# Two-legged walking carrier

**Who and why**
- Research labs and site-logistics teams want to try out carrying loads where wheels fail: stairs, sills and loading steps.
- They need an armless walking robot on two legs that carries a load on top.
- We build each one to order, five a year.

**What it must do**
- Carry 60 kg, centred on top.
- Climb and descend stairs with 200 mm risers, and stand with one foot 400 mm above the other.
- Turn on landings and find step edges without markings.
- Work untethered for an hour on a charge, from a 48 V on-board supply.

**Size and mass**
- At most 800 mm wide standing upright, for 900 mm stairways.
- At most 1.1 m tall at its lowest stance, without payload, to fit the transport crate.
- Mass 50 kg without payload.

**Fits to**
- Customers' payload frames: four M8 screws on a 106 × 280 mm rectangle.
- Customers' overhead hoists. It may hang from one when switched off.

**Safety**
- Stop button on the robot and a radio stop. Either must first bring both feet down, then cut drive power within two seconds, whatever the software does.
- A loaded leg must not sink when power goes.

**Environment**
- Dry indoor floors, dusty, 5 to 35 °C.

**Cost and making**
- A premium product: function comes before price, but nothing may need tooling that five a year can't repay.
- We are a precision machine shop with a small assembly bench. Our press brake can't fold deep channels.

# The design

**1. What one foot has to carry**

Walking puts everything on one foot. I add up 16 kg for the body with batteries and 20.6 kg for each limb: about 57 kg, or 117 kg with the payload. One sole therefore bears 117 × 9.81 = 1,150 N.

Standing 400 mm apart in height, with another 100 mm to lift a foot clear, asks for 500 mm of change in leg length.

**2. Straight legs that change length, not knees**

- **Knees:** two 525 mm links, folded until hip and ankle are 550 mm apart, push the knee 447 mm out of line. About 103 kg stands above it: 1,010 N × 0.447 m = 450 Nm. A knee that far out could also strike the stairs.
- **One long slide:** 500 mm of travel plus 160 mm of guide length needs 660 mm rails. The leg's top would rise 250 mm further, to about 1.2 m, over the height limit.
- **Chosen:** two stages of 250 mm on 410 mm rails. Hip to ankle runs from 550 to 1,050 mm.

**3. One screw moves both stages**

A 16 × 10 ball screw moves the housing along the hip carriage. A steel-corded 8M belt, 20 mm wide, ties the carriage to the lower member, so both stages travel alike. A second screw, nut and motor kit would add about 1.4 kg a leg; the belt weighs 130 g.

The price is double force on the screw: 2 × 1,010 N plus the housing's 64 N, about 2.1 kN. The motor's rated 2.7 Nm through a 39:22 belt gives 3.0 kN, or 2.6 kN after losses, and the peak is 4.4 kN. At the peak the coupling belt carries 2.2 kN of its allowed 3 kN.

A ball screw runs backwards, so a power-off brake sits on the screw itself: 4.5 Nm × 2π / 10 mm = 2.8 kN. It holds even if the motor's belt breaks. It can't help if the coupling belt breaks: the leg then sinks up to 254 mm, until horns on the lower member meet a guide block. A sprung catch, held open by the belt's tension, must lock the lower member when that tension goes.

**4. Ten rotary joints from one kind of drive**

Each hip has yaw, roll and pitch, and each ankle pitch and roll. On one foot, hip roll holds body and payload 90 mm off its axis and the hanging leg about 300 mm off: 67 + 61 = about 130 Nm.

A 0.7 Nm motor straight on a 160:1 strain-wave set gives 0.7 × 160 × 0.65 = 73 Nm. A 2:1 toothed belt ahead of the set doubles that and puts the motor beside the reducer.

| Axis | Needs | Rated / peak |
|---|---|---|
| Hip yaw | turning, ±30° | 60 / 80 Nm |
| Hip roll | 130 Nm | 140 / 250 Nm |
| Hip pitch | upper load up to 90 mm off its axis | 87 / 200 Nm |
| Ankle pitch | sole load up to 45 mm off its axis | 52 / 140 Nm |
| Ankle roll | the same | 52 / 90 Nm |

Hip sets are size 25 and ankle sets size 20. The hip pitch output has no second bearing and sees 130 Nm + 950 N × 0.089 m, a little over 200 Nm across it. Its 50 × 80 crossed-roller bearing takes 660 Nm at rest. The roll link has a second bearing opposite its drive, so a slim 50 × 66 one serves there.

**5. Stiff where the leg is offset, thin elsewhere**

The leg stands outboard of the hip, so bending governs. The spine is a 136 × 70 mm channel with 5 mm walls, milled from 7075. Its flanges have no windows at the lower guides. Rails lie against milled shoulders, which line them up. The lower member runs between the flanges. The leg covers are 0.8 mm sheet.

The 290 × 180 mm sole is printed nylon with a 4 mm floor. A milled plate with 3 mm bars backs that floor against stones, and a 2 mm rubber tread grips. The plate's 6 mm wing reaches into the sole's wide rim; the two distance sensors stand on it and look down through holes.

**6. Batteries low, payload on top**

Two packs, 48 V and 10 Ah each, hang between the legs. On the deck they would raise the payload and the centre of mass. With the legs short, their box still clears the ground by 202 mm.

The deck has the four M8 threads and a tongue at each end for a two-leg sling. With the legs short, their tops stand up to 185 mm above the deck, so a wide payload needs a frame that lifts it over them.

**7. Heat, stopping and sensing**

- **Cooling:** hip and slide motors have water jackets. Ankle motors stay dry, because their hoses would have to cross both slides.
- **Descending:** lowering the load at 0.8 m/s releases over 800 W. A 3.3 ohm resistor takes 57² / 3.3 = 980 W, but is rated for 100 W continuously. A 200 mm riser releases up to 1,150 N × 0.2 m = 230 J, so when the packs are too full to take it, the controller must allow 2.3 s a riser.
- **Stopping:** button and radio lie in both channels of a safety relay. The computer sets the feet down at once; one second later the relay opens two contactors in series.
- **Sensing:** a depth camera looks ahead. Each foot has a six-axis force sensor and two distance sensors looking down through the sole.

**8. Lines across moving joints**

Power, data and coolant cross each hip in a slack loop behind the leg. The ankle's trunk hangs in a U inside the cover, rides on a saddle on the lower member, and slides out through a bell-mouthed guide.

**Making, at five a year**

- Milled 7075: spine, carriage, links, feet, pelvis, deck. Pockets have cutter radii.
- Turned: hubs, bearing housings and caps, shafts, motor housings.
- Laser-cut and bent 5052: covers, band, battery shells. The battery shell is two halves, because one U is too deep for our brake.
- Printed PA12: belt covers, soles, cable guides. No moulds.
- Bought: motor kits, strain-wave sets, bearings, screws, rails, belts, brakes, sensors, packs and electrical gear.

**Assembly and service**

1. Build the motors with their drivers, then the drive plates.
2. Assemble each output bearing, link, reducer and drive plate; fit belt and encoder cover.
3. Screw the front wall of the battery box, with pump and tank, to the pelvis. Fit the yaw drives, then yokes and roll drives.
4. On the bench, join screw, coupling belt and clamps. Press the thrust bearings into the bare top block, then onto the screw with its free end on an anvil, so no force crosses the balls.
5. Lower that drive into the spine; add the bottom roller, brake, lower member and cover.
6. Bolt each leg to its carriage and pitch drive, then add ankle and foot. Hang the body and bolt on the limbs.
7. Fit contactors, radiator and fan, deck, harness and batteries. Zero the joints, prove the stop circuit, and walk on a safety rope.

The packs charge through a socket. To change one, take off the box shells.

**Check against the brief**

- **60 kg payload:** met by calculation for drives and brakes, standing still on one foot, except at hip roll: the joint brakes' weight must first fit into the under a tenth to spare there. The strength and sway of spine, lower member and guides aren't shown, and must be worked out before release. Walking with it is to be tested, and so is the sole. A plate without the wing would leave an estimated 41 MPa in the sole's wide rim, and the nylon breaks at 48: too thin a margin for walking. With the wing, the plate reaches 81 mm to either side of the ankle's roll axis. At its peak the ankle holds the load at most 90 Nm / 1,150 N = 78 mm off that axis, so the nylon under the wing is only squeezed. The wing then bears 1,150 N × 30 mm = 35 Nm, or 97 MPa over 60 mm of its length; 7075 yields near 500. In two places the nylon still bends, and both are to be tested: under the plate's inner side, where a stone can press into windows 28 mm wide, and in the 9 mm of sole outside the plate, where a foot landing on its edge can put 90 Nm / 90 mm = 1,000 N. If only 60 mm of that edge lands, 9 Nm on the 4 mm floor makes 56 MPa, so the floor must be thicker there before the test.
- **Stairs, 400 mm between feet:** reach met, 500 mm. Walking and edge finding to be tested.
- **Turning:** ±30° at each hip; to be tested.
- **One hour:** to be tested; 960 Wh allows 960 W on average.
- **48 V supply:** met.
- **Width:** met, about 710 mm over bumpers and ankle cable.
- **Height:** met, 963 mm.
- **Mass 50 kg:** missed, about 57 kg. The two leg housings alone are 13 kg. Joint brakes will add more, so hip roll needs recalculating. I see no cheap way to save 7 kg: would the buyer accept the extra?
- **Payload frame and hoist:** the four M8 are met, at 106 × 280 mm; the frame has to bridge the electronics on the deck and leave the stop button within reach, and the sling needs a spreader bar to clear the top plate. Even 1,150 N on one tongue, 47 mm out, makes only 106 MPa at its root. Hanging switched off isn't met yet: each leg's weight, 120 mm outboard of its roll axis, turns it toward the packs with 202 N × 0.12 m = 24 Nm, so it needs the roll brake or stop named below.
- **Stop within two seconds:** missed. The circuit cuts power after one second, whatever the software does. Setting both feet down first rests on the computer. The brief rules that out, so a safety controller must do it, reaching drives and inertial unit without the computer; that is to be tested.
- **Leg must not sink:** missed. The leg's length holds, 2.8 kN against 2.1 kN, but only while the coupling belt is whole. The robot can still topple, because hips and ankles have no brakes.
- **Dry, dusty floors, 5 to 35 °C:** the joints' output bearings are sealed and the guides have wipers; to be tested. Wiring on the top plate is open, so no rain.
- **Tooling:** met for moulds: there are none. The leg cover is a channel 107 mm deep and 138 mm wide; if our brake can't fold it, it must be split like the battery shell. **Price:** not costed.

Trade-offs:

- The rotary joints have no brakes, so without power the robot must hang. Hip and ankle pitch and roll need power-off brakes that keep the loaded robot standing, and room for them has still to be found: the leg's stops pass close behind the hip pitch motors. Power loss in mid-step then has to be tried on the rope.
- Peak torque at hip roll and ankle pitch exceeds the reducers' repeated limits (229 and 107 Nm) and is for stumbles only, inside the momentary limits of 408 and 191 Nm; the controller must keep ordinary steps under the repeated ones.
- A hanging leg meets the battery box from about 16° inward, and from about 10° with the hip turned 30°, so the controller must keep it off. A hard stop on each yoke must end inward roll before the leg can strike the packs. One fixed angle can't do that: standing on one foot with the leg at 550 mm takes about 14° inward, to bring the ankle within 45 mm of the load's middle. Either the stop must follow the hip's yaw or the box must be narrower; that has still to be worked out.

The model below has no joint brakes, belt catch, set-down controller, roll stops or thicker sole floor yet. Its release waits for them, for the leg's strength and sway to be worked out, and for the buyer's answer on mass.

design.py (build123d, millimetres) builds the pieces and their assembly, and ends with product, the parts list, where each made piece names the folder of its shop programs. Its other words: bodies: what moves as one, the first standing still; joins: how the copies of a body hold; joints: a tree, each at 0 in the pose drawn; stops: copies that meet at the end of a range; couples: gears, screws, belts and cables; cables: drawn only; order: each copy with the way it comes from, and how far; show: about six seconds of the product at work; carries: the load of its use; yearly: how many are made in a year; spec: the ratings, loads, sizes and flows of such a product; drives: what moves each axis; tools: tool points with their payload; balances: it walks, flies, swims or balances. Part 1 of 5:

FILE: design.py
"""Armless carrier biped with two telescoping legs: twelve axes, 60 kg payload.

The robot faces -y. The right leg is the left one turned half round; only their covers, their yoke bases and a knob differ.
"""
import math
from collections import defaultdict
from functools import cache
from types import SimpleNamespace as Sizes

from build123d import *


# ---------------------------------------------------------------- skeleton
YAW_X = 65  # yaw axes from the middle
ROLL_X = 90  # roll axes from the middle
WEB_X = 226  # inner face of a leg's spine from the middle
HIP_DROP = 245  # hip axis under the leg's top, leg short
STROKE = 250  # each of the two stages
SHORT_LEG = 550  # hip axis to ankle
ANKLE_HEIGHT = 116
RANGES = {"yaw": (-30, 30), "roll": (-20, 30), "pitch": (-60, 60), "ankle pitch": (-45, 45), "ankle roll": (-25, 25)}
# From about 16 degrees inward, or 10 with the hip turned 30, a hanging leg meets the battery box; the controller keeps it off, as it keeps the legs off each other.
POSE = {"left": Sizes(side=1, roll=1, pitch=15, out=136), "right": Sizes(side=-1, roll=-9, pitch=-6, out=30)}

# ---------------------------------------------------------------- screws and fits
# Cap screws are class 12.9, the others 10.9, and all go in with medium thread locker
PITCH = {2.5: 0.45, 3: 0.5, 4: 0.7, 5: 0.8, 6: 1, 8: 1.25}
CLEAR = {2.5: 2.9, 3: 3.4, 4: 4.5, 5: 5.5, 6: 6.6}
WELL = {2.5: 5, 3: 6.5, 4: 8, 5: 10, 6: 11}
CAP_HEAD = {2.5: (4.5, 2), 3: (5.5, 2.5), 4: (7, 3), 5: (8.5, 4), 6: (10, 5)}  # ISO 4762: head, key
BUTTON_HEAD = {3: (5.7, 1.65, 2), 4: (7.6, 2.2, 2.5), 5: (9.5, 2.75, 3)}  # ISO 7380: head, height, key
SUNK_HEAD = {3: (6.72, 2), 4: (8.96, 2.5)}  # ISO 10642: head, key
SLIP = 0.04  # off a pilot's diameter
TIGHT = 0.035  # on a pressed diameter, s6 in H7
BEARING_FIT = 0.006  # k5 on a journal, N7 in a seat
LEAD_IN = 0.5
KEYS = {2: Sizes(shaft=1.2, hub=1, long=12), 3: Sizes(shaft=1.8, hub=1.4, long=18)}  # DIN 6885 A, by width

# ---------------------------------------------------------------- motors
STATOR_D, STATOR_BORE, WINDING = 50, 30, 4
ROTOR_D, ROTOR_BORE, MOTOR_SHAFT_D, ABUTMENT_D, MOTOR_LIP_D = 29, 14, 8, 10.5, 16
MOTOR_D, BARREL_D, MOTOR_PILOT_D, MOTOR_WALL, STACK_START = 63, 56, 26, 7, 12
SHIELD_PCD, BOARD_PCD, BOARD_ANGLES = 56.5, 52, (70, 120, 240, 290)
FLANGE, SHIELD, SHIELD_PILOT, SHIELD_LIP_D, POSTS, PCB, CAP_ROOM, CAP_WALL = 9, 6, 1.5, 15, 5, 1.6, 13.5, 1.4  # the driver's bus capacitors stand 12.8 high
# The motor's leads rise straight through a guide in the end shield into their pads: three phases, and the thermistor's pair between them.
LEAD_R, LEAD_PITCH, LEAD_SLOT, PHASE_D, PAIR_D, PAIR = 20.5, 30, 6, 3.6, 1, 1.27
BOARD_D, BUSH_D, BUSH_BORE, BUSH_LONG = 59.4, 8, 6.5, 8.5
FET_X, FET_PITCH, FET_H, GAP_PAD, GAP_PAD_W = -11.2, 5.8, 1, 0.4, 6  # the row of six transistors under a driver, and its 0.5 thermal pad as squeezed
INLET_Y, ONWARD_Y, BRAKE_PLUG, PLUG_WINDOW = 8.4, -9, (16, 20.2), 9  # a driver's XT60 inlet, its XT30 socket for the next one, and its brake socket
MOTOR_KEY_Z, END_PLAY, JACKET_WAIST = 6, 0.2, 59
# The jacket seals on two diameters, so that its ports pass the nose's O-ring 0.7 clear; a 20 degree cone then squeezes each ring by a fifth.
NOSE_D, NOSE_LONG, SEAL_CORD, SEAL_GROOVE, SEAL_DEPTH, SEAL_IN, SEAL_CONE = 54, 5.5, 1.5, 2, 1.2, 3.5, 20
WATER_ROOT, PORT_Z, BARB = 53, -11, 11
MAGNET_D, MAGNET_H, MAGNET_SEAT, HOLDER_D, HOLDER_H, HOLDER_STEM = 4, 2.5, 2, 7, 3.3, 4


def motor_sizes(name, stack, pcd, nose, ports):
    """pcd: of its mounting screws. rear: the housing's end. ports: angle and height of the two hose barbs."""
    rear = -(STACK_START + stack + WINDING + 2)
    board, shaft_end = rear - SHIELD - POSTS, rear - SHIELD + SHIELD_PILOT
    return Sizes(name=name, stack=stack, pcd=pcd, nose=nose, ports=ports, rear=rear, board=board, shaft_end=shaft_end, end=board - PCB - CAP_ROOM - CAP_WALL)


JOINT_MOTOR = motor_sizes("Joint", 20, 38, 21, ((90, PORT_Z), (270, PORT_Z)))
SLIDE_MOTOR = motor_sizes("Slide", 56, 44, 26, ((90, -24), (90, -52)))

# ---------------------------------------------------------------- strain-wave drives
# A drive's z runs along its axis from the flexspline's mounting face toward the output, and its motor lies toward +x.
# HTD grooves: the root circle's diameter, the depth, the radius at a tooth's tip, and the flanks' flare in degrees.
HTD = Sizes(pitch=5, pitch_line=0.57, back=1.6, gap=3.2, deep=2.2, tip=0.5, flare=7)  # 5M
MOTOR_TEETH, INPUT_TEETH = 16, 32
SLIDE_MOTOR_TEETH, SCREW_TEETH = 22, 39  # no common factor: the angles of motor and screw together tell the place within 220 mm, and the driver keeps count beyond
FACE_WIDTH, PULLEY_HUB, PULLEY_FLANGE, INPUT_NOSE, SCREW_NOSE, MOTOR_HUB_D, INPUT_HOLE, SCREW_HOLE = 10, 5, 1, 4, 1.5, 17, 10, 12
SLIDE_BELT_WIDTH, SLIDE_FACE_WIDTH, SLIDE_FLANGE, FLANGE_SEAT, FLANGE_RISE = 15, 17, 1.5, 22, 2.5
PLATE, PLATE_BOSS, MOTOR_PAD, PLATE_RECESS, PAD_R = 11, 16, 5, 3.5, 32
INPUT_D, INPUT_BORE, ROD_D, ROD_THREAD = 12, 7, 6, 4
INPUT_END = -PLATE_BOSS - 1.5 - FACE_WIDTH - PULLEY_FLANGE - PULLEY_HUB
INPUT_KEY_Z, KEEPER, KEEPER_PCD, RING_GRIP = INPUT_END + 0.6, 1, 32, 4.5
RING_SCREWS, CUP_SCREWS, CUP_BORE, CUP_BOSS, PILOT = 12, 8, 12, 3, 2
SHOULDER, RELIEF, HUB_NOSE, HUB_FLOOR, NIP, RACE_WALL, RACE_LIP, RACE_GAP = 3, 0.5, 2.5, 6, 0.02, 2.5, 2, 0.1
CROSSED = {"RB5013": (50, 80, 13, 57, 72), "RA5008": (50, 66, 8, 53.5, 60.5), "RB4510": (45, 70, 10, 51, 61.5)}  # crossed rollers: bore, outside, width, and both shoulders
COVER_WALL, COVER_HIGH, COVER_DOME, COVER_LIP, COVER_SCREW = 1.6, 21, 33, 3, 24
ENCODER_D, ENCODER_POCKET, ENCODER_HIGH, ENCODER_GAP, COVER_RIBS = 20, 0.5, 1.8, 1.5, (75, 165, 195, 285)


def pulley_d(teeth, form=HTD):
    return teeth * form.pitch / math.pi - 2 * form.pitch_line


def centres(belt, small, large):
    """The distance between two pulleys under a stock belt of that length."""
    free = belt - (small + large) * HTD.pitch / 2
    return (free + math.sqrt(free**2 - 2 * ((large - small) * HTD.pitch / math.pi) ** 2)) / 4


def drive_sizes(**given):
    """name goes with plate, belt and cover, and gear with the strain-wave set and the output's pieces.

    reach: from the cup's mounting face to the circular spline. The link that houses the drive is wall thick, from seat to back.
    """
    s = Sizes(**given)
    s.journal, s.race_d, s.wide, s.hub, s.lip = CROSSED[s.bearing]
    s.out = SHOULDER + s.wide + HUB_NOSE
    s.split = SHOULDER + s.wide + RACE_LIP - s.cap
    s.spline = -s.reach
    s.back = s.spline + s.collar
    s.seat = s.back + s.wall
    s.plate = s.spline - s.ring
    s.face = s.plate - PLATE
    s.pad = s.face + MOTOR_PAD
    s.offset = centres(s.belt, MOTOR_TEETH, INPUT_TEETH)
    s.teeth = s.plate - PLATE_BOSS - 1.5
    s.head = s.teeth - FACE_WIDTH - PULLEY_FLANGE - PULLEY_HUB - 0.5
    s.shelf = s.face - COVER_DOME + COVER_WALL + 2
    s.r = s.d / 2 + 3.5
    return s


# Long-cup, high-torque sets: size 25 is 24 + 10 long, and size 20 is 21.5 + 7.5.
# The pitch axes have no second bearing, and bear 200 and 100 Nm across them on one foot; their bearings take 660 and 320 Nm at rest.
HIP = drive_sizes(name="Hip", gear="Hip", ratio=100, d=85, pcd=75, m=4, reach=24, ring=10, bore=67, cup=62, boss=40, cup_pcd=30, ring_screw=25, belt=285, wall=15, collar=0,
                  bearing="RB5013", cap=8.5, race_pcd=88, race_angles=(22.5, 67.5), race_screw=35, out_pcd=40, out_m=6, dowel=5, dowel_angle=90)
ANKLE = drive_sizes(name="Ankle", gear="Ankle", ratio=100, d=70, pcd=62, m=3, reach=21.5, ring=7.5, bore=54, cup=50, boss=33, cup_pcd=24, ring_screw=20, belt=265, wall=12, collar=8,
                    bearing="RB4510", cap=7, race_pcd=78, race_angles=(30, 60), race_screw=25, out_pcd=36, out_m=5, dowel=4, dowel_angle=0)
# On one foot with the payload, hip roll holds 134 Nm. Its link has a second bearing, so a slim one does here, which the circular spline's screws hold.
HIP_ROLL = drive_sizes(**vars(HIP) | dict(gear="Hip roll", ratio=160, bearing="RA5008", cap=6.5, race_pcd=HIP.pcd, race_angles=(0, 30, 60), race_screw=None, ring_screw=50))
MOTOR_WAY = 66  # a link's hole round a motor

# ---------------------------------------------------------------- hip
ARM, HOUSED, IDLER_GAP = 10, 2, 2  # plate, the depth of its groove, the gap to a cheek
HIP_ARM_Y = 56  # outer faces of the roll link
PITCH_FACE = 98  # pitch output from the roll axis
ARM_HALF, ARM_SCREW_Z = 38, 27
YOKE_TOP, YOKE_BASE, YOKE_TAIL, YAW_HUB, YAW_WELL = -116, 14, 10, 9, 9
CHEEK, CHEEK_SCREW, IDLER_SCREW, IDLER_R = 10, 35, 12, 21
AXLE_D, AXLE_ROOT = 20, 16
HOOD_R, HORN_Y, HORN_X = 43, 41, 64
YAW_FACE = YOKE_TOP - YOKE_BASE - YAW_HUB
ROLL_DRIVE_Y, YAW_DRIVE_Z = -HIP_ARM_Y - HIP_ROLL.out, YAW_FACE - HIP.out

# ---------------------------------------------------------------- leg: x outward from the spine's inner face, z = 0 at the top
SPINE_WIDE, SPINE_DEEP, SPINE_WALL, SPINE_TOP, SPINE_END = 136, 70, 5, -33, -680
SPINE_WINDOWS, WEB_WINDOW = ((-122, -60), (-216, -138), (-313, -232), (-348, -326), (-409, -360), (-478, -421)), (-628, -558)  # in the flanges, and in the web between the lower guides
SKIN, SKIN_IN, SKIN_OUT, BEVEL, SKIN_BEND, SKIN_ENDS = 0.8, -10, 97, 25, 2, (-700, -660)
SKIN_SCREW_X, SKIN_SCREW_Z = 44, (-130, -225, -320, -354, -415, -510, -605)
SKIN_LAST_SCREW, SKIN_TOP = -668, -6  # that screw is on the long side only
SKIN_RELIEF_W, SKIN_RELIEF_H = 6, 12  # the ankle's idler arm swings through the long side's inner corner
NOTCH_X, NOTCH_W, NOTCH_H = (18, 35, 52), 6, 18
TRAY, TRAY_OUT, TRAY_CORNER, TRAY_WALL, BLOCK_END, BLOCK_SCREW_X, BLOCK_SCREW_Z = 28, 89, 18, 2.5, -51, (16, 38, 60), -42
RAIL_W, RAIL_H, RAIL_LONG, RAIL_PITCH, RAIL_WELL, RAIL_Y, SHOULDER_W, SHOULDER_H = 15, 12.5, 410, 60, 5.3, 50, 2.5, 2
GUIDE_H, GUIDE_W, GUIDE_L, GUIDE_BODY, GUIDE_SCREWS, GUIDE_GAP, GUIDE_WELL, SHIM = 24, 34, 40, 24, 26, 4.5, 2.3, 0.5
CARRIAGE, CARRIAGE_ROWS, NUT_DROP = WEB_X - ROLL_X - PITCH_FACE - GUIDE_H, (-80, -200), -140
CARRIAGE_HUB, CARRIAGE_WELL, BEAM_HALF, BEAM_START, BEAM_DEEP, BEAM_RIB, NUT_SEAT, NUT_SEAT_UNDER = 16, 4, 31, -40, 30, 9, 24, 16
SCREW_AT, SCREW_D, LEAD, SCREW_END, SLOT_Y, SLOT_Z = (13, 14), 16, 10, -434, (-24, 39), (-446, -106)
SCREW_RELIEF, SCREW_RELIEF_W = 1, 20  # where the ball screw passes the two bridges of the spine's web
NUT_D, NUT_FLANGE_D, NUT_FLATS, NUT_FLANGE, NUT_PCD, NUT_BLOCK = 28, 48, 40, 10, 38, 40
SLIDE_BELT, SLIDE_ANGLE, LEAD_WAY, GUARD_SCREWS = 275, -32, (70, 36), ((58, 25), (11, -27))
BRAKE = Sizes(d=55, bore=24, long=18, pcd=44, disc_d=52, disc=3.8, disc_pcd=38, gap=0.2, wall=1.5, roof=3, foot=2.5, lead=30)  # on the ball screw's top
THRUST_TOP, THRUST_D, THRUST_W, RETAINER_PCD, RETAINER_GAP, SCREW_FLOAT = -32, 28, 8, 36, 0.2, 1
STOP_W, STOP_L, STOP_H, STOP_WELL, STOP_LEDGE, BUFFER, BUFFER_H = 24, 14, 22, 10.5, 4, 4, 8
IDLER_Y, IDLER_TOP, ROLLER_TEETH, ROLLER_W, ROLLER_PLAY, ROLLER_FLANGE, PIN_D, PIN_COLLAR, EAR = -33, -92, 16, 21.5, 0.15, 0.8, 12, 1.2, 4.5
FORK = Sizes(wide=18, ear=4.8, heel=21, foot=(24.5, 39), lock=35, pin=30)  # the top roller's, measured up from its pin
TIE = Sizes(long=1000, pitch=8, pitch_line=0.686, back=2.2, gap=5.2, deep=3.6, tip=0.8, flare=7)  # the coupling belt, HTD 8M
TIE_X = 5.5, 25.5
GRIP_X, GRIP_NECK, GRIP, GRIP_TEETH, GRIP_PLATE, SQUEEZE, TAKE_UP, JACK_X, JACK_WELL = (-3, 33.2), 31.2, 5.5, 15, 3, 0.3, 1.5, sum(TIE_X) / 2, 9
TIE_ARM, TIE_ARM_THICK, TIE_PLATE, TIE_PLATE_END, HOOK = 40, 6, 6, 37, 4
TIE_START = (TIE.pitch - TIE_ARM) / 2  # the belt block's teeth begin half a pitch above its arm's edge, in step with the grip's
MEMBER_X, MEMBER_TOP, MEMBER_RAIL_TOP, MEMBER_ROWS, MEMBER_TAPER, MEMBER_END_R = (34, 68), -215, -262, (-534, -652), -690, 27
ANKLE_HUB, MEMBER_ARM, CRANK = 17, 18, 11  # the member's end is cranked inward
KNOB_R, KNOB_AT, KNOB_STEM = 22, (2, -42, 30), 18
BUMPER = Sizes(x=(72, 122), y=(-8, 73.5), z=(-718, -661), wall=2.5)
PORT_Z_LEG, PORT_W, PORT_L, LOOP_PITCH, LOOP_SLANT = -190, 18, 68, 14, -1.2  # where the hip loop enters the cover
LOOP_LINES = (8, 8, 6, 6)  # rising: the ankle's trunk, the slide's, and two hoses
SADDLE = Sizes(x=77, y=-25, z=-235, r=20, wide=8, foot=3, screws=(-227, -287))  # where the ankle's loop hangs from the lower member
LOOP_GUIDE = Sizes(z=-525, slant=25, throat=17.5, mouth=20.5, d=23.5, inside=6, outside=30, long=64, screws=((37, 9), (-37, -9)))  # where its 16 mm sleeve leaves the cover
ANKLE_Z = -HIP_DROP - SHORT_LEG
ROLLER_D = pulley_d(ROLLER_TEETH, TIE)
IDLER_Z = IDLER_TOP, IDLER_TOP - (TIE.long - ROLLER_TEETH * TIE.pitch) / 2
GRIP_LONG, GRIP_GAP = GRIP_TEETH * TIE.pitch, TIE.back - SQUEEZE
SPINE_IN = SPINE_WIDE / 2 - SPINE_WALL
MEMBER_HALF = SPINE_IN - SHIM - GUIDE_H
MEMBER_MID = sum(MEMBER_X) / 2
RAIL_TOP = -HIP_DROP + STROKE + CARRIAGE_ROWS[0] + GUIDE_L / 2

# ---------------------------------------------------------------- ankle and foot: the origin is where the two axes cross
ANKLE_FACE = 55  # pitch output from the roll axis
ANKLE_ARM_Y = (48, -118)  # outer faces of the cross link
ANKLE_ARM_HALF, ANKLE_SCREW_Z = 38, 30
ROLL_MOTOR_RISE = 25  # degrees
SOLE_L, SOLE_W, SOLE_H, SOLE_STRIP, SOLE_STEP, TREAD, SOLE_FLOOR = 290, 180, 24, 42, 8, 2, 4
SOLE_PLATE, SOLE_RIB, SOLE_RIB_H, SOLE_RIB_END, FOOT_PLATE, FOOT_X, FOOT_HALF = 10, 10, 18, 104, 8, (-84, 44), 136
SOLE_SLOTS, SOLE_BAR, SENSOR_FLOOR = 4, 3, 2  # the sole plate backs the sole on a stone
SOLE_WING, EYE_SEAT = 6, 5  # the sole plate's wing in the sole's wide rim, and the height at which the step sensors stand in it
SENSOR_D, SENSOR_H, SENSOR_PCD, SENSOR_HUB_PCD = 80, 16, 68, 34
EYE_D, EYE_H, EYE_AT = 30, 40, ((68, 96), (68, -96))
AMPLIFIER = Sizes(x=(-42, 26), y=(96, 132), high=30)
SOLE_PLATE_Z = -ANKLE_HEIGHT + TREAD + SOLE_FLOOR
FOOT_PLATE_Z = SOLE_PLATE_Z + SOLE_PLATE + SENSOR_H
FOOT_TOP = FOOT_PLATE_Z + FOOT_PLATE

# ---------------------------------------------------------------- body: the origin is midway between the hips
PELVIS_HALF, PELVIS_FRONT, PELVIS_BACK = 112.5, -155, 146
PELVIS_TOP = YAW_DRIVE_Z + HIP.seat
PELVIS_UNDER = YAW_DRIVE_Z + HIP.spline
PELVIS_MID = (PELVIS_TOP + PELVIS_UNDER) / 2
BAND_TOP, BAND_HIGH, BAND_END, BAND_POST_Y, STRAP_W, BODY_BEND = -154, 86, -24, -46, 24, 4
BAND_SCREW_Z = [PELVIS_MID - 19 * k for k in (3, 2, 1)]
SHELL_TOP, SHELL_SEAM = BAND_TOP - BAND_HIGH + 5, 0.2
POST_HALF, POST, BACK, BACK_HALF, BACK_RIB, BACK_RIB_H = 25, 12, 7, 65, 5, 12
DECK_TOP, DECK, DECK_HALF, DECK_WAIST, DECK_FRONT, LUG_Y = 112, 8, 61, 43, -163, -180
REAR_LUG_Y, PAYLOAD_X, PAYLOAD_Y = 200, 53, 140
TOP_PLATE = Sizes(half=46, y=(-158, 190), z=192, thick=2)
BOX_HALF, BOX_Y, BOX_END, FRAME, FRAME_SKIN, WINDOW_HALF, WINDOW_Z = 82, (-118, 130), -464, 7, 1.2, 27, (-428, -268)
BATTERY = Sizes(x=55, wide=48, z=(-458, -240))
FAN_Z, FAN, FAN_SCREWS, FAN_DEEP, RADIATOR_DEEP = -40, 120, 105, 25, 27
HEADER = Sizes(half=54, deep=16, z=(54, 88), screw=49, cap=39, outlet=(0, 60), inlet=(30, 74), barb=12)
DUMP = Sizes(z=-130, long=65, wide=47, high=24, foot=3.5, screws=(17.5, 18.5))
STUD_X, STUD_Y, STUD_Z, STUD_H, FUSE_LUG, FUSE_ASIDE, FUSE_H = 11, 24, -392, 10, 1, 13.5, 30  # on a contactor
SHELF = Sizes(thick=2, half=24, second=75, z=(-452, -424))  # the bracket of both contactors
LINK_W, LINK, STUD_ROOM, STUD_WALL, SECOND_LEAD = 16, 2, 12, 1.5, 6.5
RELAY = Sizes(x=-16, z=-308, wide=22.5, high=99, deep=112, lugs=112)  # on the rear frame
RESET_AT = 13, -252
COMPUTER = Sizes(half=42, y=(-150, -36))
POWER_BOARD = Sizes(half=50, y=(-14, 126), lift=8)
CHEST = Sizes(half=26, deep=38, z=(-104, 60), seam=-8)
HUB_Y, RADIO_Y, VENT_Y, STOP_Y, IMU_Y = 40, -75, -120, 166, -104

X, Y, Z = Vector(1, 0, 0), Vector(0, 1, 0), Vector(0, 0, 1)
UNDER = (Align.CENTER, Align.CENTER, Align.MAX)
OVER = (Align.CENTER, Align.CENTER, Align.MIN)
CUT = Mode.SUBTRACT


# ================================================================ drawing aids
def polar(r, angle):
    return r * math.cos(math.radians(angle)), r * math.sin(math.radians(angle))


def on(out, points):
    """Places at these points of a face that looks along out."""
    return [Plane(origin=p, z_dir=out).location for p in points]


def circle_of(count, pcd, z, out=Z, first=0, about=(0, 0)):
    spots = [polar(pcd / 2, first + 360 * k / count) for k in range(count)]
    return on(out, [(about[0] + x, about[1] + y, z) for x, y in spots])


def sunk(places, depth):
    return [p * Pos(0, 0, -depth) for p in places]


def wrapped(*circles):
    """The outline of a string laid anticlockwise round circles (x, y, r): a negative r is a hollow, 0 a corner."""
    normals = []
    for (x0, y0, r0), (x1, y1, r1) in zip(circles, circles[1:] + circles[:1]):
        lean = math.acos(max(-1, min(1, round((r0 - r1) / math.hypot(x1 - x0, y1 - y0), 12))))
        normals.append(math.atan2(y1 - y0, x1 - x0) - lean)
    touch = lambda c, a: Vector(c[0] + c[2] * math.cos(a), c[1] + c[2] * math.sin(a))
    with BuildSketch(mode=Mode.PRIVATE) as sketch:
        with BuildLine():
            for k, c in enumerate(circles):
                way = math.copysign(1, c[2])
                sweep = way * ((way * (normals[k] - normals[k - 1])) % math.tau)
                start, end, onward = touch(c, normals[k - 1]), touch(c, normals[k]), touch(circles[(k + 1) % len(circles)], normals[k])
                if (end - start).length > 1e-5:
                    ThreePointArc(start, touch(c, normals[k - 1] + sweep / 2), end)
                if (onward - end).length > 1e-5:
                    Line(end, onward)
        make_face()
    return sketch.sketch


def rounded(*corners):
    """An anticlockwise polygon (x, y, corner radius)."""
    circles = []
    for before, (x, y, r), after in zip(corners[-1:] + corners[:-1], corners, corners[1:] + corners[:1]):
        a, b = Vector(before[0] - x, before[1] - y).normalized(), Vector(after[0] - x, after[1] - y).normalized()
        centre = Vector(x, y) + (a + b) * (r / abs(a.cross(b).Z))
        circles.append((centre.X, centre.Y, r if a.cross(b).Z < 0 else -r))
    return wrapped(*circles)


def oblong(x0, x1, y0, y1, r=0):
    (x0, x1), (y0, y1) = sorted((x0, x1)), sorted((y0, y1))
    return rounded((x0, y0, r), (x1, y0, r), (x1, y1, r), (x0, y1, r))


def both_sides(*half):
    """The corners of the side x > 0, rising, and their images."""
    return half + tuple((-x, y, r) for x, y, r in reversed(half))


def disc(d, x=0, y=0):
    with BuildSketch(mode=Mode.PRIVATE) as sketch:
        with Locations((x, y)):
            Circle(d / 2)
    return sketch.sketch


def slot(d, a, b):
    return wrapped((*a, d / 2), (*b, d / 2))


def slab(sketch, start, end, along=Z, mode=Mode.ADD):
    """Extrudes a sketch between two values of an axis. Its coordinates are (x, y) along Z, (y, z) along X, (x, z) along Y."""
    plane = Plane.XY if along == Z else Plane.YZ if along == X else Plane.XZ
    extrude(Pos(along * min(start, end)) * (plane * sketch), abs(end - start), dir=along, mode=mode)


def turned(*points, mode=Mode.ADD, at=Pos()):
    """Revolves a section about Z. A point is (diameter, z), or (diameter, z, chamfer)."""
    corners, spots = [], [Vector(p[0] / 2, p[1]) for p in points]
    for k, (p, spot) in enumerate(zip(points, spots)):
        corners += [spot + (spots[j % len(spots)] - spot).normalized() * p[2] for j in (k - 1, k + 1)] if len(p) > 2 else [spot]
    with BuildSketch(Plane.XZ, mode=Mode.PRIVATE) as section:
        Polygon(*corners, align=None)
    revolve(at * section.sketch, Axis.Z.located(at), mode=mode)


def drill(places, d, depth):
    with Locations(*places):
        Cylinder(d / 2, depth, align=UNDER, mode=CUT)


def tap(places, m, depth, blind=True):
    drill(places, m, depth)
    if blind:
        drill(places, round(m - PITCH[m], 2), depth + 3 * PITCH[m])


def ream(places, d, depth):
    drill(places, d, depth)
    drill(places, d - 0.2, depth + 2)


def counterbore(places, m, depth, well):
    drill(places, CLEAR[m], depth)
    drill(places, WELL[m], well)


def countersink(places, m, depth):
    drill(places, CLEAR[m], depth)
    with Locations(*places):
        Cone(0, SUNK_HEAD[m][0] / 2, SUNK_HEAD[m][0] / 2, align=UNDER, mode=CUT)


def seat(places, d, depth):
    """A bore with a lead-in."""
    drill(places, d, depth)
    with Locations(*places):
        Cone(d / 2, d / 2 + LEAD_IN, LEAD_IN, align=UNDER, mode=CUT)


def key_slot(wide, d, z, mode=CUT):
    """The key's slot on the +x side of a shaft, from z upward; or the key that lies in it."""
    key = KEYS[wide]
    slab(slot(wide, (0, z + wide / 2), (0, z + key.long - wide / 2)), d / 2 - key.shaft, d / 2 - key.shaft + wide, X, mode)


def keyway(wide, d, start, end):
    slab(oblong(0, d / 2 + KEYS[wide].hub, -wide / 2 - 0.01, wide / 2 + 0.01), start, end, mode=CUT)


def threads(places, m, depth, male=False):
    return [{"male": male, "d": m, "pitch": PITCH[m], "from": tuple(p.position), "to": tuple(q.position)} for p, q in zip(places, sunk(places, depth))]


# ================================================================ standard parts
def hex_socket(key, top, depth):
    with BuildSketch(Plane.XY.offset(top), mode=Mode.PRIVATE) as socket:
        RegularPolygon(key / 2, 6, major_radius=False)
    extrude(socket.sketch, -depth, mode=CUT)


@cache
def make_screw(m, length):
    head, key = CAP_HEAD[m]
    with BuildPart() as screw:
        turned((0, -length), (m, -length), (m, 0), (head, 0), (head, m), (0, m))
        hex_socket(key, m, 0.55 * m)
    return screw.part


@cache
def make_button_screw(m, length):
    head, high, key = BUTTON_HEAD[m]
    with BuildPart() as screw:
        turned((0, -length), (m, -length), (m, 0), (head, 0), (head, 0.3 * high), (0.6 * head, high), (0, high))
        hex_socket(key, high, 0.7 * high)
    return screw.part


@cache
def make_sunk_screw(m, length):
    head, key = SUNK_HEAD[m]
    with BuildPart() as screw:
        turned((0, -length), (m, -length), (m, (m - head) / 2), (head, 0), (0, 0))
        hex_socket(key, 0, 0.45 * m)
    return screw.part


@cache
def make_set_screw(m, length):
    with BuildPart() as screw:
        turned((0, -length), (m, -length, 0.12 * m), (m, 0), (0, 0))
        hex_socket(m / 2, 0, 0.4 * length)
    return screw.part


@cache
def make_pin(d, length):
    with BuildPart() as pin:
        turned((0, 0), (d, 0, d / 12), (d, length, d / 12), (0, length))
    return pin.part


@cache
def make_key(wide):
    with BuildPart() as key:
        key_slot(wide, 0, 0, Mode.ADD)
    return key.part


BEARINGS = {"698": (8, 19, 6), "6800": (10, 19, 5), "6801": (12, 21, 5), "6804": (20, 32, 7), "7001": (12, THRUST_D, THRUST_W), "NKI12": (PIN_D, 24, 20)}


def bearing_seat(number):
    """Its diameter and depth."""
    _, outside, wide = BEARINGS[number]
    return outside - BEARING_FIT, wide


@cache
def make_inner_ring(number):
    bore, outside, wide = BEARINGS[number]
    with BuildPart() as ring:
        slab(disc(bore + 0.32 * (outside - bore)) - disc(bore), 0, wide)
    return ring.part


@cache
def make_outer_ring(number):
    """The outer ring with its balls and seals, which stand back from its faces."""
    bore, outside, wide = BEARINGS[number]
    inside, land = bore + 0.32 * (outside - bore) + 0.1, outside - 0.27 * (outside - bore)
    with BuildPart() as ring:
        turned((inside, 0.3), (land, 0.3), (land, 0), (outside, 0), (outside, wide), (land, wide), (land, wide - 0.3), (inside, wide - 0.3))
    return ring.part


@cache
def make_o_ring(bore):
    with BuildPart() as ring:
        Torus(bore / 2 - SEAL_DEPTH + SEAL_CORD / 2, SEAL_CORD / 2)
    return ring.part


@cache
def make_barb():
    with BuildPart() as barb:
        turned((3, -3), (5, -3), (5, 0), (7.8, 0), (7.8, 2.5), (7, 2.5), (7, 3.5), (7.8, 3.5), (7.8, BARB, 0.6), (3, BARB))
    return barb.part


# ================================================================ motors
def mount_holes(m, z):
    return circle_of(3, m.pcd, z)


def shield_holes(z):
    return circle_of(3, SHIELD_PCD, z, -Z, first=30)


def board_holes(z, out=Z):
    return on(out, [(*polar(BOARD_PCD / 2, angle), z) for angle in BOARD_ANGLES])


def phase_spots():
    return [polar(LEAD_R, 180 + k * LEAD_PITCH) for k in (-1, 0, 1)]


def pair_spots():
    """The thermistor's leads."""
    x, y = polar(LEAD_R + 0.5, 180 - LEAD_PITCH / 2)
    return [(x + k * PAIR / 2, y) for k in (-1, 1)]


def lead_slot(wide):
    with BuildSketch(mode=Mode.PRIVATE) as sketch:
        with BuildLine(mode=Mode.PRIVATE):
            arc = ThreePointArc(*phase_spots())
        SlotArc(arc, wide)
    return sketch.sketch


def fet_land():
    return oblong(FET_X - GAP_PAD_W / 2, FET_X + GAP_PAD_W / 2, 1 - 3 * FET_PITCH, 3 * FET_PITCH - 1, 1)


def seal_grooves(m):
    """The jacket's bore at each O-ring, and the ring's height."""
    return (NOSE_D, 0.5 - SEAL_IN), (BARREL_D, m.rear + FLANGE + SEAL_IN)


def barb_seats(m):
    return [on(Vector(*polar(1, angle)), [(*polar(MOTOR_D / 2 - 0.5, angle), z)])[0] for angle, z in m.ports]


def motor_housing(m):
    outside, wide = bearing_seat("698")
    nose, barrel, shoulder = NOSE_D - 2 * SLIP, BARREL_D - 2 * SLIP, m.rear + FLANGE
    land = shoulder + SEAL_IN + 3
    with BuildPart() as housing:
        turned((MOTOR_LIP_D, 2), (MOTOR_PILOT_D - 0.1, 2, LEAD_IN), (MOTOR_PILOT_D - 0.1, 0), (nose, 0, LEAD_IN), (nose, -NOSE_LONG), (WATER_ROOT, -NOSE_LONG), (WATER_ROOT, land),
               (barrel, land, LEAD_IN), (barrel, shoulder), (MOTOR_D, shoulder), (MOTOR_D, m.rear), (STATOR_D, m.rear, LEAD_IN), (STATOR_D, -STACK_START), (STATOR_D - 1.4, -STACK_START), (STATOR_D - 1.4, -MOTOR_WALL),
               (outside, -MOTOR_WALL, 0.3), (outside, wide - MOTOR_WALL), (MOTOR_LIP_D, wide - MOTOR_WALL))
        for bore, z in seal_grooves(m):
            slab(disc(MOTOR_D) - disc(bore - 2 * SEAL_DEPTH), z - SEAL_GROOVE / 2, z + SEAL_GROOVE / 2, mode=CUT)
        tap(mount_holes(m, 0), 4, MOTOR_WALL, blind=False)
        tap(shield_holes(m.rear), 2.5, 6)
    return housing.part


def water_jacket(m):
    end, step, cone = m.rear + FLANGE, BARREL_D - NOSE_D, 0.5 / math.tan(math.radians(SEAL_CONE))
    with BuildPart() as jacket:
        turned((NOSE_D, 0), (MOTOR_D, 0), (MOTOR_D, end), (BARREL_D + 1.2, end), (BARREL_D, end + 1.2 * cone), (BARREL_D, -NOSE_LONG - step * cone), (NOSE_D, -NOSE_LONG))
        ports = sorted({z for _, z in m.ports}, reverse=True)
        for start, stop in zip([0] + [z - 6 for z in ports], [z + 6 for z in ports] + [end]):
            if start - stop > 8:
                slab(disc(MOTOR_D + 1) - disc(JACKET_WAIST), start, stop, mode=CUT)
        drill(sunk(barb_seats(m), -1), 8, 1)
        tap(barb_seats(m), 5, 4, blind=False)
    return jacket.part


def stator(m):
    top, end = -STACK_START, -STACK_START - m.stack
    with BuildPart() as pack:
        slab(disc(STATOR_D - SLIP) - disc(STATOR_BORE), top, end)
        turned((32, top + WINDING, 1.5), (48, top + WINDING, 1.5), (48, end - WINDING, 1.5), (32, end - WINDING, 1.5))
    return pack.part


def rotor(m):
    with BuildPart() as ring:
        slab(disc(ROTOR_D) - disc(ROTOR_BORE), -STACK_START, -STACK_START - m.stack)
    return ring.part


def motor_shaft(m):
    end, journal, core = m.shaft_end, MOTOR_SHAFT_D + BEARING_FIT, ROTOR_BORE - SLIP
    abutment = m.rear + SHIELD_PILOT + END_PLAY  # stands off the rear bearing, so that the lengths' tolerances never load the balls
    with BuildPart() as shaft:
        turned((0, m.nose), (MOTOR_SHAFT_D - 0.02, m.nose, LEAD_IN), (MOTOR_SHAFT_D - 0.02, 0), (journal, 0), (journal, -MOTOR_WALL), (ABUTMENT_D, -MOTOR_WALL), (ABUTMENT_D, 2 - STACK_START),
               (ROTOR_BORE + 2, 2 - STACK_START), (ROTOR_BORE + 2, -STACK_START), (core, -STACK_START), (core, -STACK_START - m.stack, LEAD_IN), (ABUTMENT_D, -STACK_START - m.stack),
               (ABUTMENT_D, abutment), (journal, abutment), (journal, end, 0.3), (MAGNET_D + 0.1, end), (MAGNET_D + 0.1, end + HOLDER_STEM + 0.5), (0, end + HOLDER_STEM + 0.5))
        key_slot(2, MOTOR_SHAFT_D, MOTOR_KEY_Z)
    return shaft.part


@cache
def make_magnet_holder():
    """Aluminium, so that the steel shaft does not short the magnet: about 50 mT reach the encoder across 1.5 mm."""
    floor = HOLDER_H - MAGNET_SEAT
    with BuildPart() as holder:
        turned((0, -HOLDER_STEM), (MAGNET_D, -HOLDER_STEM, LEAD_IN), (MAGNET_D, 0), (HOLDER_D, 0), (HOLDER_D, HOLDER_H), (MAGNET_D + 0.1, HOLDER_H), (MAGNET_D + 0.1, floor), (0, floor))
    return holder.part


@cache
def make_end_shield():
    """Its land takes the heat of the driver's transistors to the housing and its water."""
    outside, wide = bearing_seat("698")
    top = SHIELD_PILOT
    with BuildPart() as shield:
        turned((outside, top, 0.3), (STATOR_D - SLIP, top, LEAD_IN), (STATOR_D - SLIP, 0), (MOTOR_D, 0), (MOTOR_D, -SHIELD), (SHIELD_LIP_D, -SHIELD), (SHIELD_LIP_D, top - wide), (outside, top - wide))
        for way in (1, -1):
            slab(slot(13, polar(18.5, way * 33), polar(18.5, way * 48)), -SHIELD, -0.5, mode=CUT)
        with Locations(*board_holes(-SHIELD, -Z)):
            Cylinder(2.75, POSTS, align=OVER)
        slab(fet_land(), -SHIELD, FET_H + GAP_PAD - SHIELD - POSTS)
        tap(board_holes(-SHIELD - POSTS, -Z), 2.5, 6)
        counterbore(shield_holes(-SHIELD), 2.5, SHIELD, 3)
        slab(lead_slot(LEAD_SLOT), -SHIELD, top, mode=CUT)
    return shield.part


@cache
def make_gap_pad():
    with BuildPart() as pad:
        slab(fet_land(), 0, GAP_PAD)
    return pad.part


@cache
def make_lead_guide():
    """Keeps the leads off the end shield, and upright, so that the driver drops over them."""
    high = SHIELD + SHIELD_PILOT
    with BuildPart() as guide:
        slab(lead_slot(LEAD_SLOT - 0.1), 0, high)
        drill(on(Z, [(*spot, high) for spot in phase_spots()]), PHASE_D + 0.2, high)
        slab(slot(PAIR_D + 0.6, *pair_spots()), 0, high, mode=CUT)
    return guide.part


@cache
def make_lead_bush():
    with BuildPart() as bush:
        turned((BUSH_BORE, 0), (BUSH_D - SLIP, 0), (BUSH_D - SLIP, BUSH_LONG), (BUSH_BORE, BUSH_LONG))
    return bush.part


@cache
def make_driver_board():
    """Its plugs and bus capacitors are on top; the encoder chip and the transistors are under it."""
    with BuildPart() as board:
        slab(disc(BOARD_D), 0, PCB)
        drill(board_holes(PCB), 2.7, PCB)
        drill(on(Z, [(*spot, PCB) for spot in phase_spots()]), 3, PCB)
    return board.part


@cache
def make_motor_cap():
    top = PCB + CAP_ROOM + CAP_WALL
    with BuildPart() as cap:
        slab(disc(MOTOR_D), 0.2 - POSTS, top)
        fillet(cap.edges().sort_by(Axis.Z)[-1], 1.5)
        slab(disc(MOTOR_D - 2 * CAP_WALL), -POSTS, top - CAP_WALL, mode=CUT)
        with Locations(*board_holes(PCB)):
            Cylinder(3.5, CAP_ROOM, align=OVER)
        counterbore(board_holes(top), 2.5, top, top - PCB - 2)
        slab(oblong(-19, 19, -POSTS - 1, PCB + PLUG_WINDOW), 20, MOTOR_D, X, CUT)  # window for the plugs
        drill(on(Z, [(*BRAKE_PLUG, top)]), 8, CAP_WALL + 1)
    return cap.part


# ================================================================ pulleys and belts
def groove(d, form):
    """A groove on +x in a pulley of that diameter: how far out its root circle's centre lies, and the centre of the tip's rounding beside it."""
    root, flank = Vector(d / 2 - form.deep + form.gap / 2, 0), Vector(*polar(1, form.flare))
    start = root + Vector(*polar(form.gap / 2 + form.tip, 90 + form.flare))
    along = start.dot(flank)
    return root.X, start + flank * (math.sqrt(along**2 + (d / 2 - form.tip) ** 2 - start.length**2) - along)


def add_teeth(teeth, core, start, end, form=HTD):
    """The toothed rim round a core of that diameter."""
    d, circles = pulley_d(teeth, form), []
    root, tip = groove(d, form)
    aside = math.degrees(math.atan2(tip.Y, tip.X))
    for k in range(teeth):
        angle = 360 * k / teeth
        circles += [(*polar(tip.length, angle - aside), form.tip), (*polar(root, angle), -form.gap / 2), (*polar(tip.length, angle + aside), form.tip), (0, 0, d / 2)]
    slab(wrapped(*circles) - disc(core), start, end)


def fix_pulley(key, bore, start, end, hub_d, hub_z):
    """A keyway through the bore, and a set screw on the key."""
    keyway(key, bore, start, end)
    tap(on(X, [(hub_d / 2, 0, hub_z)]), 3, (hub_d - bore) / 2 + 1, blind=False)


@cache
def make_motor_pulley():
    rim, start = pulley_d(MOTOR_TEETH) + 3, PULLEY_HUB + PULLEY_FLANGE
    end = start + FACE_WIDTH
    with BuildPart() as pulley:
        turned((MOTOR_SHAFT_D, 0, 0.3), (MOTOR_HUB_D, 0), (MOTOR_HUB_D, PULLEY_HUB), (rim, PULLEY_HUB), (rim, start), (MOTOR_HUB_D, start), (MOTOR_HUB_D, end), (MOTOR_SHAFT_D, end))
        add_teeth(MOTOR_TEETH, MOTOR_HUB_D, start, end)
        fix_pulley(2, MOTOR_SHAFT_D, 0, end, MOTOR_HUB_D, PULLEY_HUB / 2)
    return pulley.part


@cache
def make_slide_motor_pulley():
    """A flange is pressed on at each end of its teeth; the belt has 2 mm of play between them."""
    step, start = FLANGE_SEAT + 2 * TIGHT, PULLEY_HUB + SLIDE_FLANGE
    end = start + SLIDE_FACE_WIDTH + SLIDE_FLANGE
    with BuildPart() as pulley:
        turned((MOTOR_SHAFT_D, 0, 0.3), (MOTOR_HUB_D, 0), (MOTOR_HUB_D, PULLEY_HUB), (step, PULLEY_HUB, 0.3), (step, end, 0.3), (MOTOR_SHAFT_D, end))
        add_teeth(SLIDE_MOTOR_TEETH, step, start, start + SLIDE_FACE_WIDTH)
        fix_pulley(2, MOTOR_SHAFT_D, 0, end, MOTOR_HUB_D, PULLEY_HUB / 2)
    return pulley.part


@cache
def make_pulley_flange():
    """Flares away from the belt, which lies at z < 0."""
    d = pulley_d(SLIDE_MOTOR_TEETH)
    with BuildPart() as flange:
        turned((FLANGE_SEAT, 0), (d - 1, 0), (d + 2 * FLANGE_RISE, 0.5), (d + 2 * FLANGE_RISE, SLIDE_FLANGE), (FLANGE_SEAT, SLIDE_FLANGE))
    return flange.part


@cache
def make_input_pulley():
    """Its nose bears on the input shaft's bearing."""
    rim, hub, top = pulley_d(INPUT_TEETH) + 3, INPUT_D + 10, FACE_WIDTH + PULLEY_FLANGE
    with BuildPart() as pulley:
        turned((INPUT_D, -INPUT_NOSE, 0.3), (INPUT_D + 4, -INPUT_NOSE), (INPUT_D + 4, 0), (hub, 0), (hub, FACE_WIDTH), (rim, FACE_WIDTH), (rim, top), (hub, top), (hub, top + PULLEY_HUB), (INPUT_D, top + PULLEY_HUB))
        add_teeth(INPUT_TEETH, hub, 0, FACE_WIDTH)
        drill(circle_of(8, hub + INPUT_HOLE + 1, top, first=22.5), INPUT_HOLE, top)
        fix_pulley(2, INPUT_D, -INPUT_NOSE, top + PULLEY_HUB, hub, top + PULLEY_HUB / 2)
    return pulley.part


@cache
def make_screw_pulley():
    """Its nose bears on the ball screw's shoulder, and its top face carries the brake's armature."""
    bore, hub, top = SCREW_NOSE_D, SCREW_NOSE_D + 10, SLIDE_FACE_WIDTH
    with BuildPart() as pulley:
        turned((bore, -SCREW_NOSE, 0.3), (bore + 4, -SCREW_NOSE), (bore + 4, 0), (hub, 0), (hub, top + PULLEY_HUB), (bore, top + PULLEY_HUB))
        add_teeth(SCREW_TEETH, hub, 0, top)
        drill(circle_of(6, BRAKE.disc_pcd, top, first=30), SCREW_HOLE, top)
        tap(armature_holes(top), 3, 7)
        fix_pulley(3, bore, -SCREW_NOSE, top + PULLEY_HUB, hub, top + PULLEY_HUB / 2)
    return pulley.part


def belt(large, small, apart, wide, back=HTD.back):
    # Only its back is drawn, lying on the tips of the pulleys' teeth
    loop = lambda more: wrapped((0, 0, large / 2 + more), (apart, 0, small / 2 + more))
    with BuildPart() as band:
        slab(loop(back) - loop(0), 0, wide)
    return band.part


# ================================================================ strain-wave drives
def ring_holes(s, z, out=Z):
    return circle_of(RING_SCREWS, s.pcd, z, out)

def race_holes(s, z, out=-Z):
    return on(out, [(*polar(s.race_pcd / 2, quarter + angle), z) for quarter in range(0, 360, 90) for angle in s.race_angles])


def output_holes(s, z):
    """Seven screws and the dowel lie between the cup's eight."""
    return circle_of(CUP_SCREWS, s.out_pcd, z, first=s.dowel_angle)[1:]


def dowel_hole(s, z, out=Z):
    return on(out, [(*polar(s.out_pcd / 2, s.dowel_angle), z)])


def cup_holes(s, z):
    return circle_of(CUP_SCREWS, s.cup_pcd, z, -Z, first=180 / CUP_SCREWS)


def raceway(number, play):
    """Where a crossed-roller bearing's rings meet, rising; its rollers and seals are drawn as part of them"""
    _, _, wide, hub, _ = CROSSED[number]
    return [(hub + 1.5 + play + more, wide * part) for more, part in ((0, 0.25), (wide / 2, 0.5), (0, 0.75))]


@cache
def make_crossed_inner_ring(number):
    bore, _, wide, _, _ = CROSSED[number]
    way = raceway(number, 0)
    with BuildPart() as ring:
        turned((bore, 0, LEAD_IN), (way[0][0], 0), *way, (way[0][0], wide), (bore, wide, LEAD_IN))
    return ring.part


@cache
def make_crossed_outer_ring(number):
    _, outside, wide, _, lip = CROSSED[number]
    way = raceway(number, 0.1)
    with BuildPart() as ring:
        turned((outside, 0, LEAD_IN), (lip - 0.5, 0), (lip - 0.5, 0.8), (way[0][0], 0.8), *way, (way[0][0], wide - 0.8), (lip - 0.5, wide - 0.8), (lip - 0.5, wide), (outside, wide, LEAD_IN))
    return ring.part


def output_hub(s):
    """Stands in the output bearing, between the flexspline and the driven link, whose rim nips the inner ring against its shoulder."""
    journal, nose, spigot, recess = s.journal + BEARING_FIT, s.journal - SLIP, CUP_BORE - SLIP, s.cup_pcd - s.out_m - 4
    with BuildPart() as hub:
        turned((0, -PILOT), (spigot, -PILOT, LEAD_IN), (spigot, 0), (s.boss, 0), (s.boss, RELIEF), (s.hub, RELIEF), (s.hub, SHOULDER), (journal, SHOULDER),
               (journal, SHOULDER + s.wide - LEAD_IN), (nose, SHOULDER + s.wide - LEAD_IN), (nose, s.out, LEAD_IN), (recess, s.out), (recess, HUB_FLOOR), (0, HUB_FLOOR))
        tap(output_holes(s, s.out) + cup_holes(s, 0), s.out_m, s.out, blind=False)
        ream(dowel_hole(s, s.out), s.dowel, 6.5)
        tap(on(-Z, [(0, 0, -PILOT)]), ROD_THREAD, PILOT + HUB_FLOOR, blind=False)
    return hub.part


def race_outline(s):
    """A thin ring with a lobe at each screw."""
    r, lobe, circles = s.race_d / 2 + RACE_WALL, s.race_pcd / 2, []
    hollow = r + 4.2
    aside = math.degrees(math.acos((lobe**2 + hollow**2 - (s.m + 4.2) ** 2) / (2 * lobe * hollow)))
    for angle in (quarter + angle for quarter in range(0, 360, 90) for angle in s.race_angles):
        circles += [(*polar(hollow, angle - aside), -4.2), (*polar(lobe, angle), s.m), (*polar(hollow, angle + aside), -4.2), (0, 0, r)]
    return wrapped(*circles)


def bearing_housing(s):
    """Its pilot centres the output bearing on the bore that centres the circular spline."""
    inside, ledge = s.cup + 2, s.seat + 2
    with BuildPart() as housing:
        slab(race_outline(s), s.seat, s.split)
        turned((0, s.seat), (0, s.seat - PILOT), (s.bore - SLIP, s.seat - PILOT, LEAD_IN), (s.bore - SLIP, s.seat))
        seat(on(Z, [(0, 0, s.split)]), s.race_d, s.split - SHOULDER)
        slab(disc(s.lip), ledge, SHOULDER, mode=CUT)
        slab(disc(inside), s.seat - PILOT, RELIEF if inside > s.lip else ledge, mode=CUT)
        drill(race_holes(s, s.seat), CLEAR[s.m], s.split - s.seat)
    return housing.part


def bearing_cap(s):
    """Stands just clear of the housing, so that its lip clamps the outer ring."""
    under, top = s.split + RACE_GAP, s.split + s.cap
    with BuildPart() as cap:
        slab(race_outline(s) - disc(s.lip), under, top)
        seat(on(-Z, [(0, 0, under)]), s.race_d, top - RACE_LIP - under)
        tap(race_holes(s, under), s.m, s.cap, blind=False)
    return cap.part


def flexspline(s):
    with BuildPart() as cup:
        turned((CUP_BORE, 0), (s.boss, 0), (s.boss, -0.8), (s.cup, -0.8), (s.cup, s.plate + 0.5), (s.cup - 1.4, s.plate + 0.5), (s.cup - 1.4, -1.5), (s.boss, -1.5), (s.boss, -CUP_BOSS), (CUP_BORE, -CUP_BOSS))
        drill(cup_holes(s, -CUP_BOSS), CLEAR[s.out_m], CUP_BOSS)
    return cup.part


def circular_spline(s):
    pilot = s.bore - SLIP
    with BuildPart() as ring:
        turned((s.cup + 0.1, s.spline + 2), (pilot, s.spline + 2, LEAD_IN), (pilot, s.spline), (s.d, s.spline), (s.d, s.plate), (pilot, s.plate), (pilot, s.plate - 2, LEAD_IN), (s.cup + 0.1, s.plate - 2))
        drill(ring_holes(s, s.spline), CLEAR[s.m], s.ring)
    return ring.part


def wave_generator(s):
    with BuildPart() as plug:
        turned((INPUT_D, -1.5), (20, -1.5), (20, 2), (s.cup - 14, 2), (s.cup - 14, 0.5), (s.cup - 1.5, 0.5), (s.cup - 1.5, 7), (s.cup - 14, 7), (s.cup - 14, 5), (20, 5), (20, 7), (INPUT_D, 7))
    return plug.part


@cache
def make_input_shaft():
    end, journal = INPUT_END, INPUT_D + BEARING_FIT
    bearings = -PLATE_RECESS - 2 * BEARINGS["6801"][2]
    with BuildPart() as shaft:
        turned((INPUT_BORE, 7), (INPUT_D + TIGHT, 7, LEAD_IN), (INPUT_D + TIGHT, -1.5), (INPUT_D + 2.5, -1.5), (INPUT_D + 2.5, -PLATE_RECESS), (journal, -PLATE_RECESS), (journal, bearings),
               (INPUT_D - 0.02, bearings), (INPUT_D - 0.02, end, LEAD_IN), (INPUT_BORE, end))
        key_slot(2, INPUT_D, INPUT_KEY_Z)
    return shaft.part


def keeper_holes(z):
    return circle_of(3, KEEPER_PCD, z, first=60)


@cache
def make_bearing_keeper():
    """Holds the input bearings in their seat against the wave generator's thrust."""
    with BuildPart() as ring:
        slab(disc(KEEPER_PCD + 7) - disc(19), 0, KEEPER)
        drill(keeper_holes(KEEPER), CLEAR[3], KEEPER)
    return ring.part


def motor_slots(m, about, angle, start, end, first=0):
    """The motor's pilot and screws slide 1 mm each way along the belt, to tension it."""
    dx, dy = polar(1, angle)
    for (x, y), d in [((0, 0), MOTOR_PILOT_D)] + [(polar(m.pcd / 2, first + 120 * k), CLEAR[4]) for k in range(3)]:
        slab(slot(d, (about[0] + x - dx, about[1] + y - dy), (about[0] + x + dx, about[1] + y + dy)), start, end, mode=CUT)


def pear(s, more=0):
    """The outline of a drive plate: a round head on the reducer and a narrow body on the motor."""
    head, corner, neck = s.d / 2, 20, 30
    x = math.sqrt(max((head + neck) ** 2 - (PAD_R + neck) ** 2, 0)) + 0.01
    hollow, end = -neck + more, s.offset + PAD_R + 1 - corner
    return wrapped((0, 0, head + more), (x, -PAD_R - neck, hollow), (end, corner - PAD_R, corner + more), (end, PAD_R - corner, corner + more), (x, PAD_R + neck, hollow))


def cover_hole(s, z):
    return on(-Z, [(s.offset - COVER_SCREW, 0, z)])


def drive_plate(s):
    outside, wide = bearing_seat("6801")
    rim, corner = s.d / 2 - 3, s.bore / 2 - 9.5
    aside = math.sqrt((rim - 8) ** 2 - corner**2)
    with BuildPart() as plate:
        slab(pear(s), s.face, s.pad)
        slab(disc(s.d), s.pad, s.plate)
        slab(disc(28), s.face, s.plate - PLATE_BOSS)
        seat(on(Z, [(0, 0, s.plate)]), s.bore, PLATE_RECESS)
        seat(on(Z, [(0, 0, s.plate - PLATE_RECESS)]), outside, 2 * wide)
        drill(on(Z, [(0, 0, s.plate)]), 18.5, PLATE_BOSS)
        drill(ring_holes(s, s.plate), CLEAR[s.m], PLATE)
        drill(ring_holes(s, s.face, -Z), WELL[s.m] - 0.5, PLATE - RING_GRIP)
        slab(wrapped((0, 0, rim), (corner, -aside, 8), (corner, aside, 8)) - disc(KEEPER_PCD + 6), s.face, s.pad, mode=CUT)
        tap(keeper_holes(s.plate - PLATE_RECESS), 3, PLATE - PLATE_RECESS, blind=False)
        motor_slots(JOINT_MOTOR, (s.offset, 0), 0, s.face, s.pad)
        tap(cover_hole(s, s.face), 3, MOTOR_PAD, blind=False)
    return plate.part


def belt_cover(s):
    """Pear-shaped and domed over the large pulley; ribs in its lip centre it on the plate's edge, a pocket centres the encoder, and one screw holds it."""
    top, crown = s.face - COVER_HIGH, s.face - COVER_DOME

    def shell(more, start, edge):
        with BuildPart(mode=Mode.PRIVATE) as solid:
            slab(pear(s, more), start, top + COVER_WALL + 0.3 - more)
            fillet(solid.edges().group_by(Axis.Z)[0], edge)
            with BuildSketch(Plane.XZ):
                with BuildLine():
                    rim, peak = (s.d / 2 - 5 + more, top + 3.5), (0, crown + COVER_WALL + 0.3 - more)
                    TangentArc(peak, rim, tangent=(1, 0))
                    Polyline(rim, (0, rim[1]), peak)
                make_face()
            revolve(axis=Axis.Z)
        return solid.part

    with BuildPart() as cover:
        add(shell(COVER_WALL + 0.3, s.face + COVER_LIP, 5))
        add(shell(0.3, s.face + COVER_LIP + 1, 3.4).split(Plane.XY.offset(s.shelf)), mode=CUT)
        slab(disc(ENCODER_D + 3), s.shelf, s.shelf + ENCODER_POCKET)
        drill(on(Z, [(0, 0, s.shelf + ENCODER_POCKET)]), ENCODER_D + 0.2, 2 * ENCODER_POCKET)
        for angle in COVER_RIBS:
            slab(Rot(0, 0, angle) * oblong(s.d / 2, s.d / 2 + 1, -1.5, 1.5), s.face, s.face + COVER_LIP - LEAD_IN)
            slab(Rot(0, 0, angle) * oblong(s.d / 2 - 2, s.d / 2 + 1, -1.5, 1.5), s.face, s.face - 8)
        with Locations(*cover_hole(s, s.face)):
            Cylinder(4.5, COVER_HIGH - 0.8, align=OVER)
        counterbore(cover_hole(s, top), 3, COVER_HIGH, COVER_HIGH - 5)
        for way in (1, -1):
            drill(on(way * Y, [(s.offset - COVER_SCREW - 8, way * (PAD_R + 4), s.face - 3)]), 4, 6)  # for the encoder's lead
    return cover.part


def encoder_rod(s):
    """Carries the output's angle through the hollow input shaft to a magnet under the cover."""
    shoulder, end, root = -PILOT, s.head - 2.5, ROD_THREAD - 1
    with BuildPart() as rod:
        turned((0, shoulder + 7), (ROD_THREAD, shoulder + 7, LEAD_IN), (ROD_THREAD, shoulder + 1.5), (root, shoulder + 1.5), (root, shoulder), (ROD_D, shoulder), (ROD_D, end),
               (MAGNET_D + 0.1, end), (MAGNET_D + 0.1, s.head - 1), (0, s.head - 1))
    return rod.part


@cache
def make_joint_encoder():
    with BuildPart() as module:
        slab(disc(ENCODER_D), 0, 1)
        slab(oblong(-2.5, 2.5, -2.5, 2.5), 1, ENCODER_HIGH)
    return module.part


def reducer_seat(s, place=Pos()):
    """A link's bore and bolt circles for the reducer whose frame is at that place."""
    there, thick = lambda places: [place * p for p in places], s.wall + s.collar
    if s.collar:
        turned((0, s.spline), (s.d, s.spline), (s.d, s.back), (0, s.back), at=place)
    seat(there(on(Z, [(0, 0, s.seat)]) + on(-Z, [(0, 0, s.spline)])), s.bore, thick)
    if s.race_screw:
        tap(there(ring_holes(s, s.spline, -Z)), s.m, s.collar + 1.5 if s.collar else thick, blind=bool(s.collar))
        counterbore(there(race_holes(s, s.back)), s.m, s.wall, s.m + 0.2)
    else:
        drill(there(ring_holes(s, s.seat)), CLEAR[s.m], thick)


def output_face(s, thick, well):
    """A link's rim, screws and dowel on an output hub that ends at z = 0."""
    turned((s.journal, 0), (s.journal, -HUB_NOSE - NIP, LEAD_IN), (s.hub, -HUB_NOSE - NIP), (s.hub, 0))
    counterbore(output_holes(s, thick), s.out_m, thick, well)
    if thick > ARM:
        ream(dowel_hole(s, 0, -Z), s.dowel, 8)
    else:
        drill(dowel_hole(s, 0, -Z), s.dowel, thick)


# ================================================================ hip and ankle links
def arm_sizes(s, pitch, face, half, screws, m, well, length):
    """An arm runs from the roll axis to the ring that holds the pitch reducer."""
    return Sizes(s=s, start=face - pitch.out + pitch.back, end=face - pitch.out + pitch.seat, half=half, screws=screws, m=m, well=well, length=length)


HIP_ARM = arm_sizes(HIP_ROLL, HIP, PITCH_FACE, ARM_HALF, ARM_SCREW_Z, 6, 1, 20)
ANKLE_ARM = arm_sizes(ANKLE, ANKLE, ANKLE_FACE, ANKLE_ARM_HALF, ANKLE_SCREW_Z, 5, 5, 12)


def arm_holes(a):
    return on(-Z, [((a.start + a.end) / 2, y, 0) for y in (-a.screws, a.screws)])
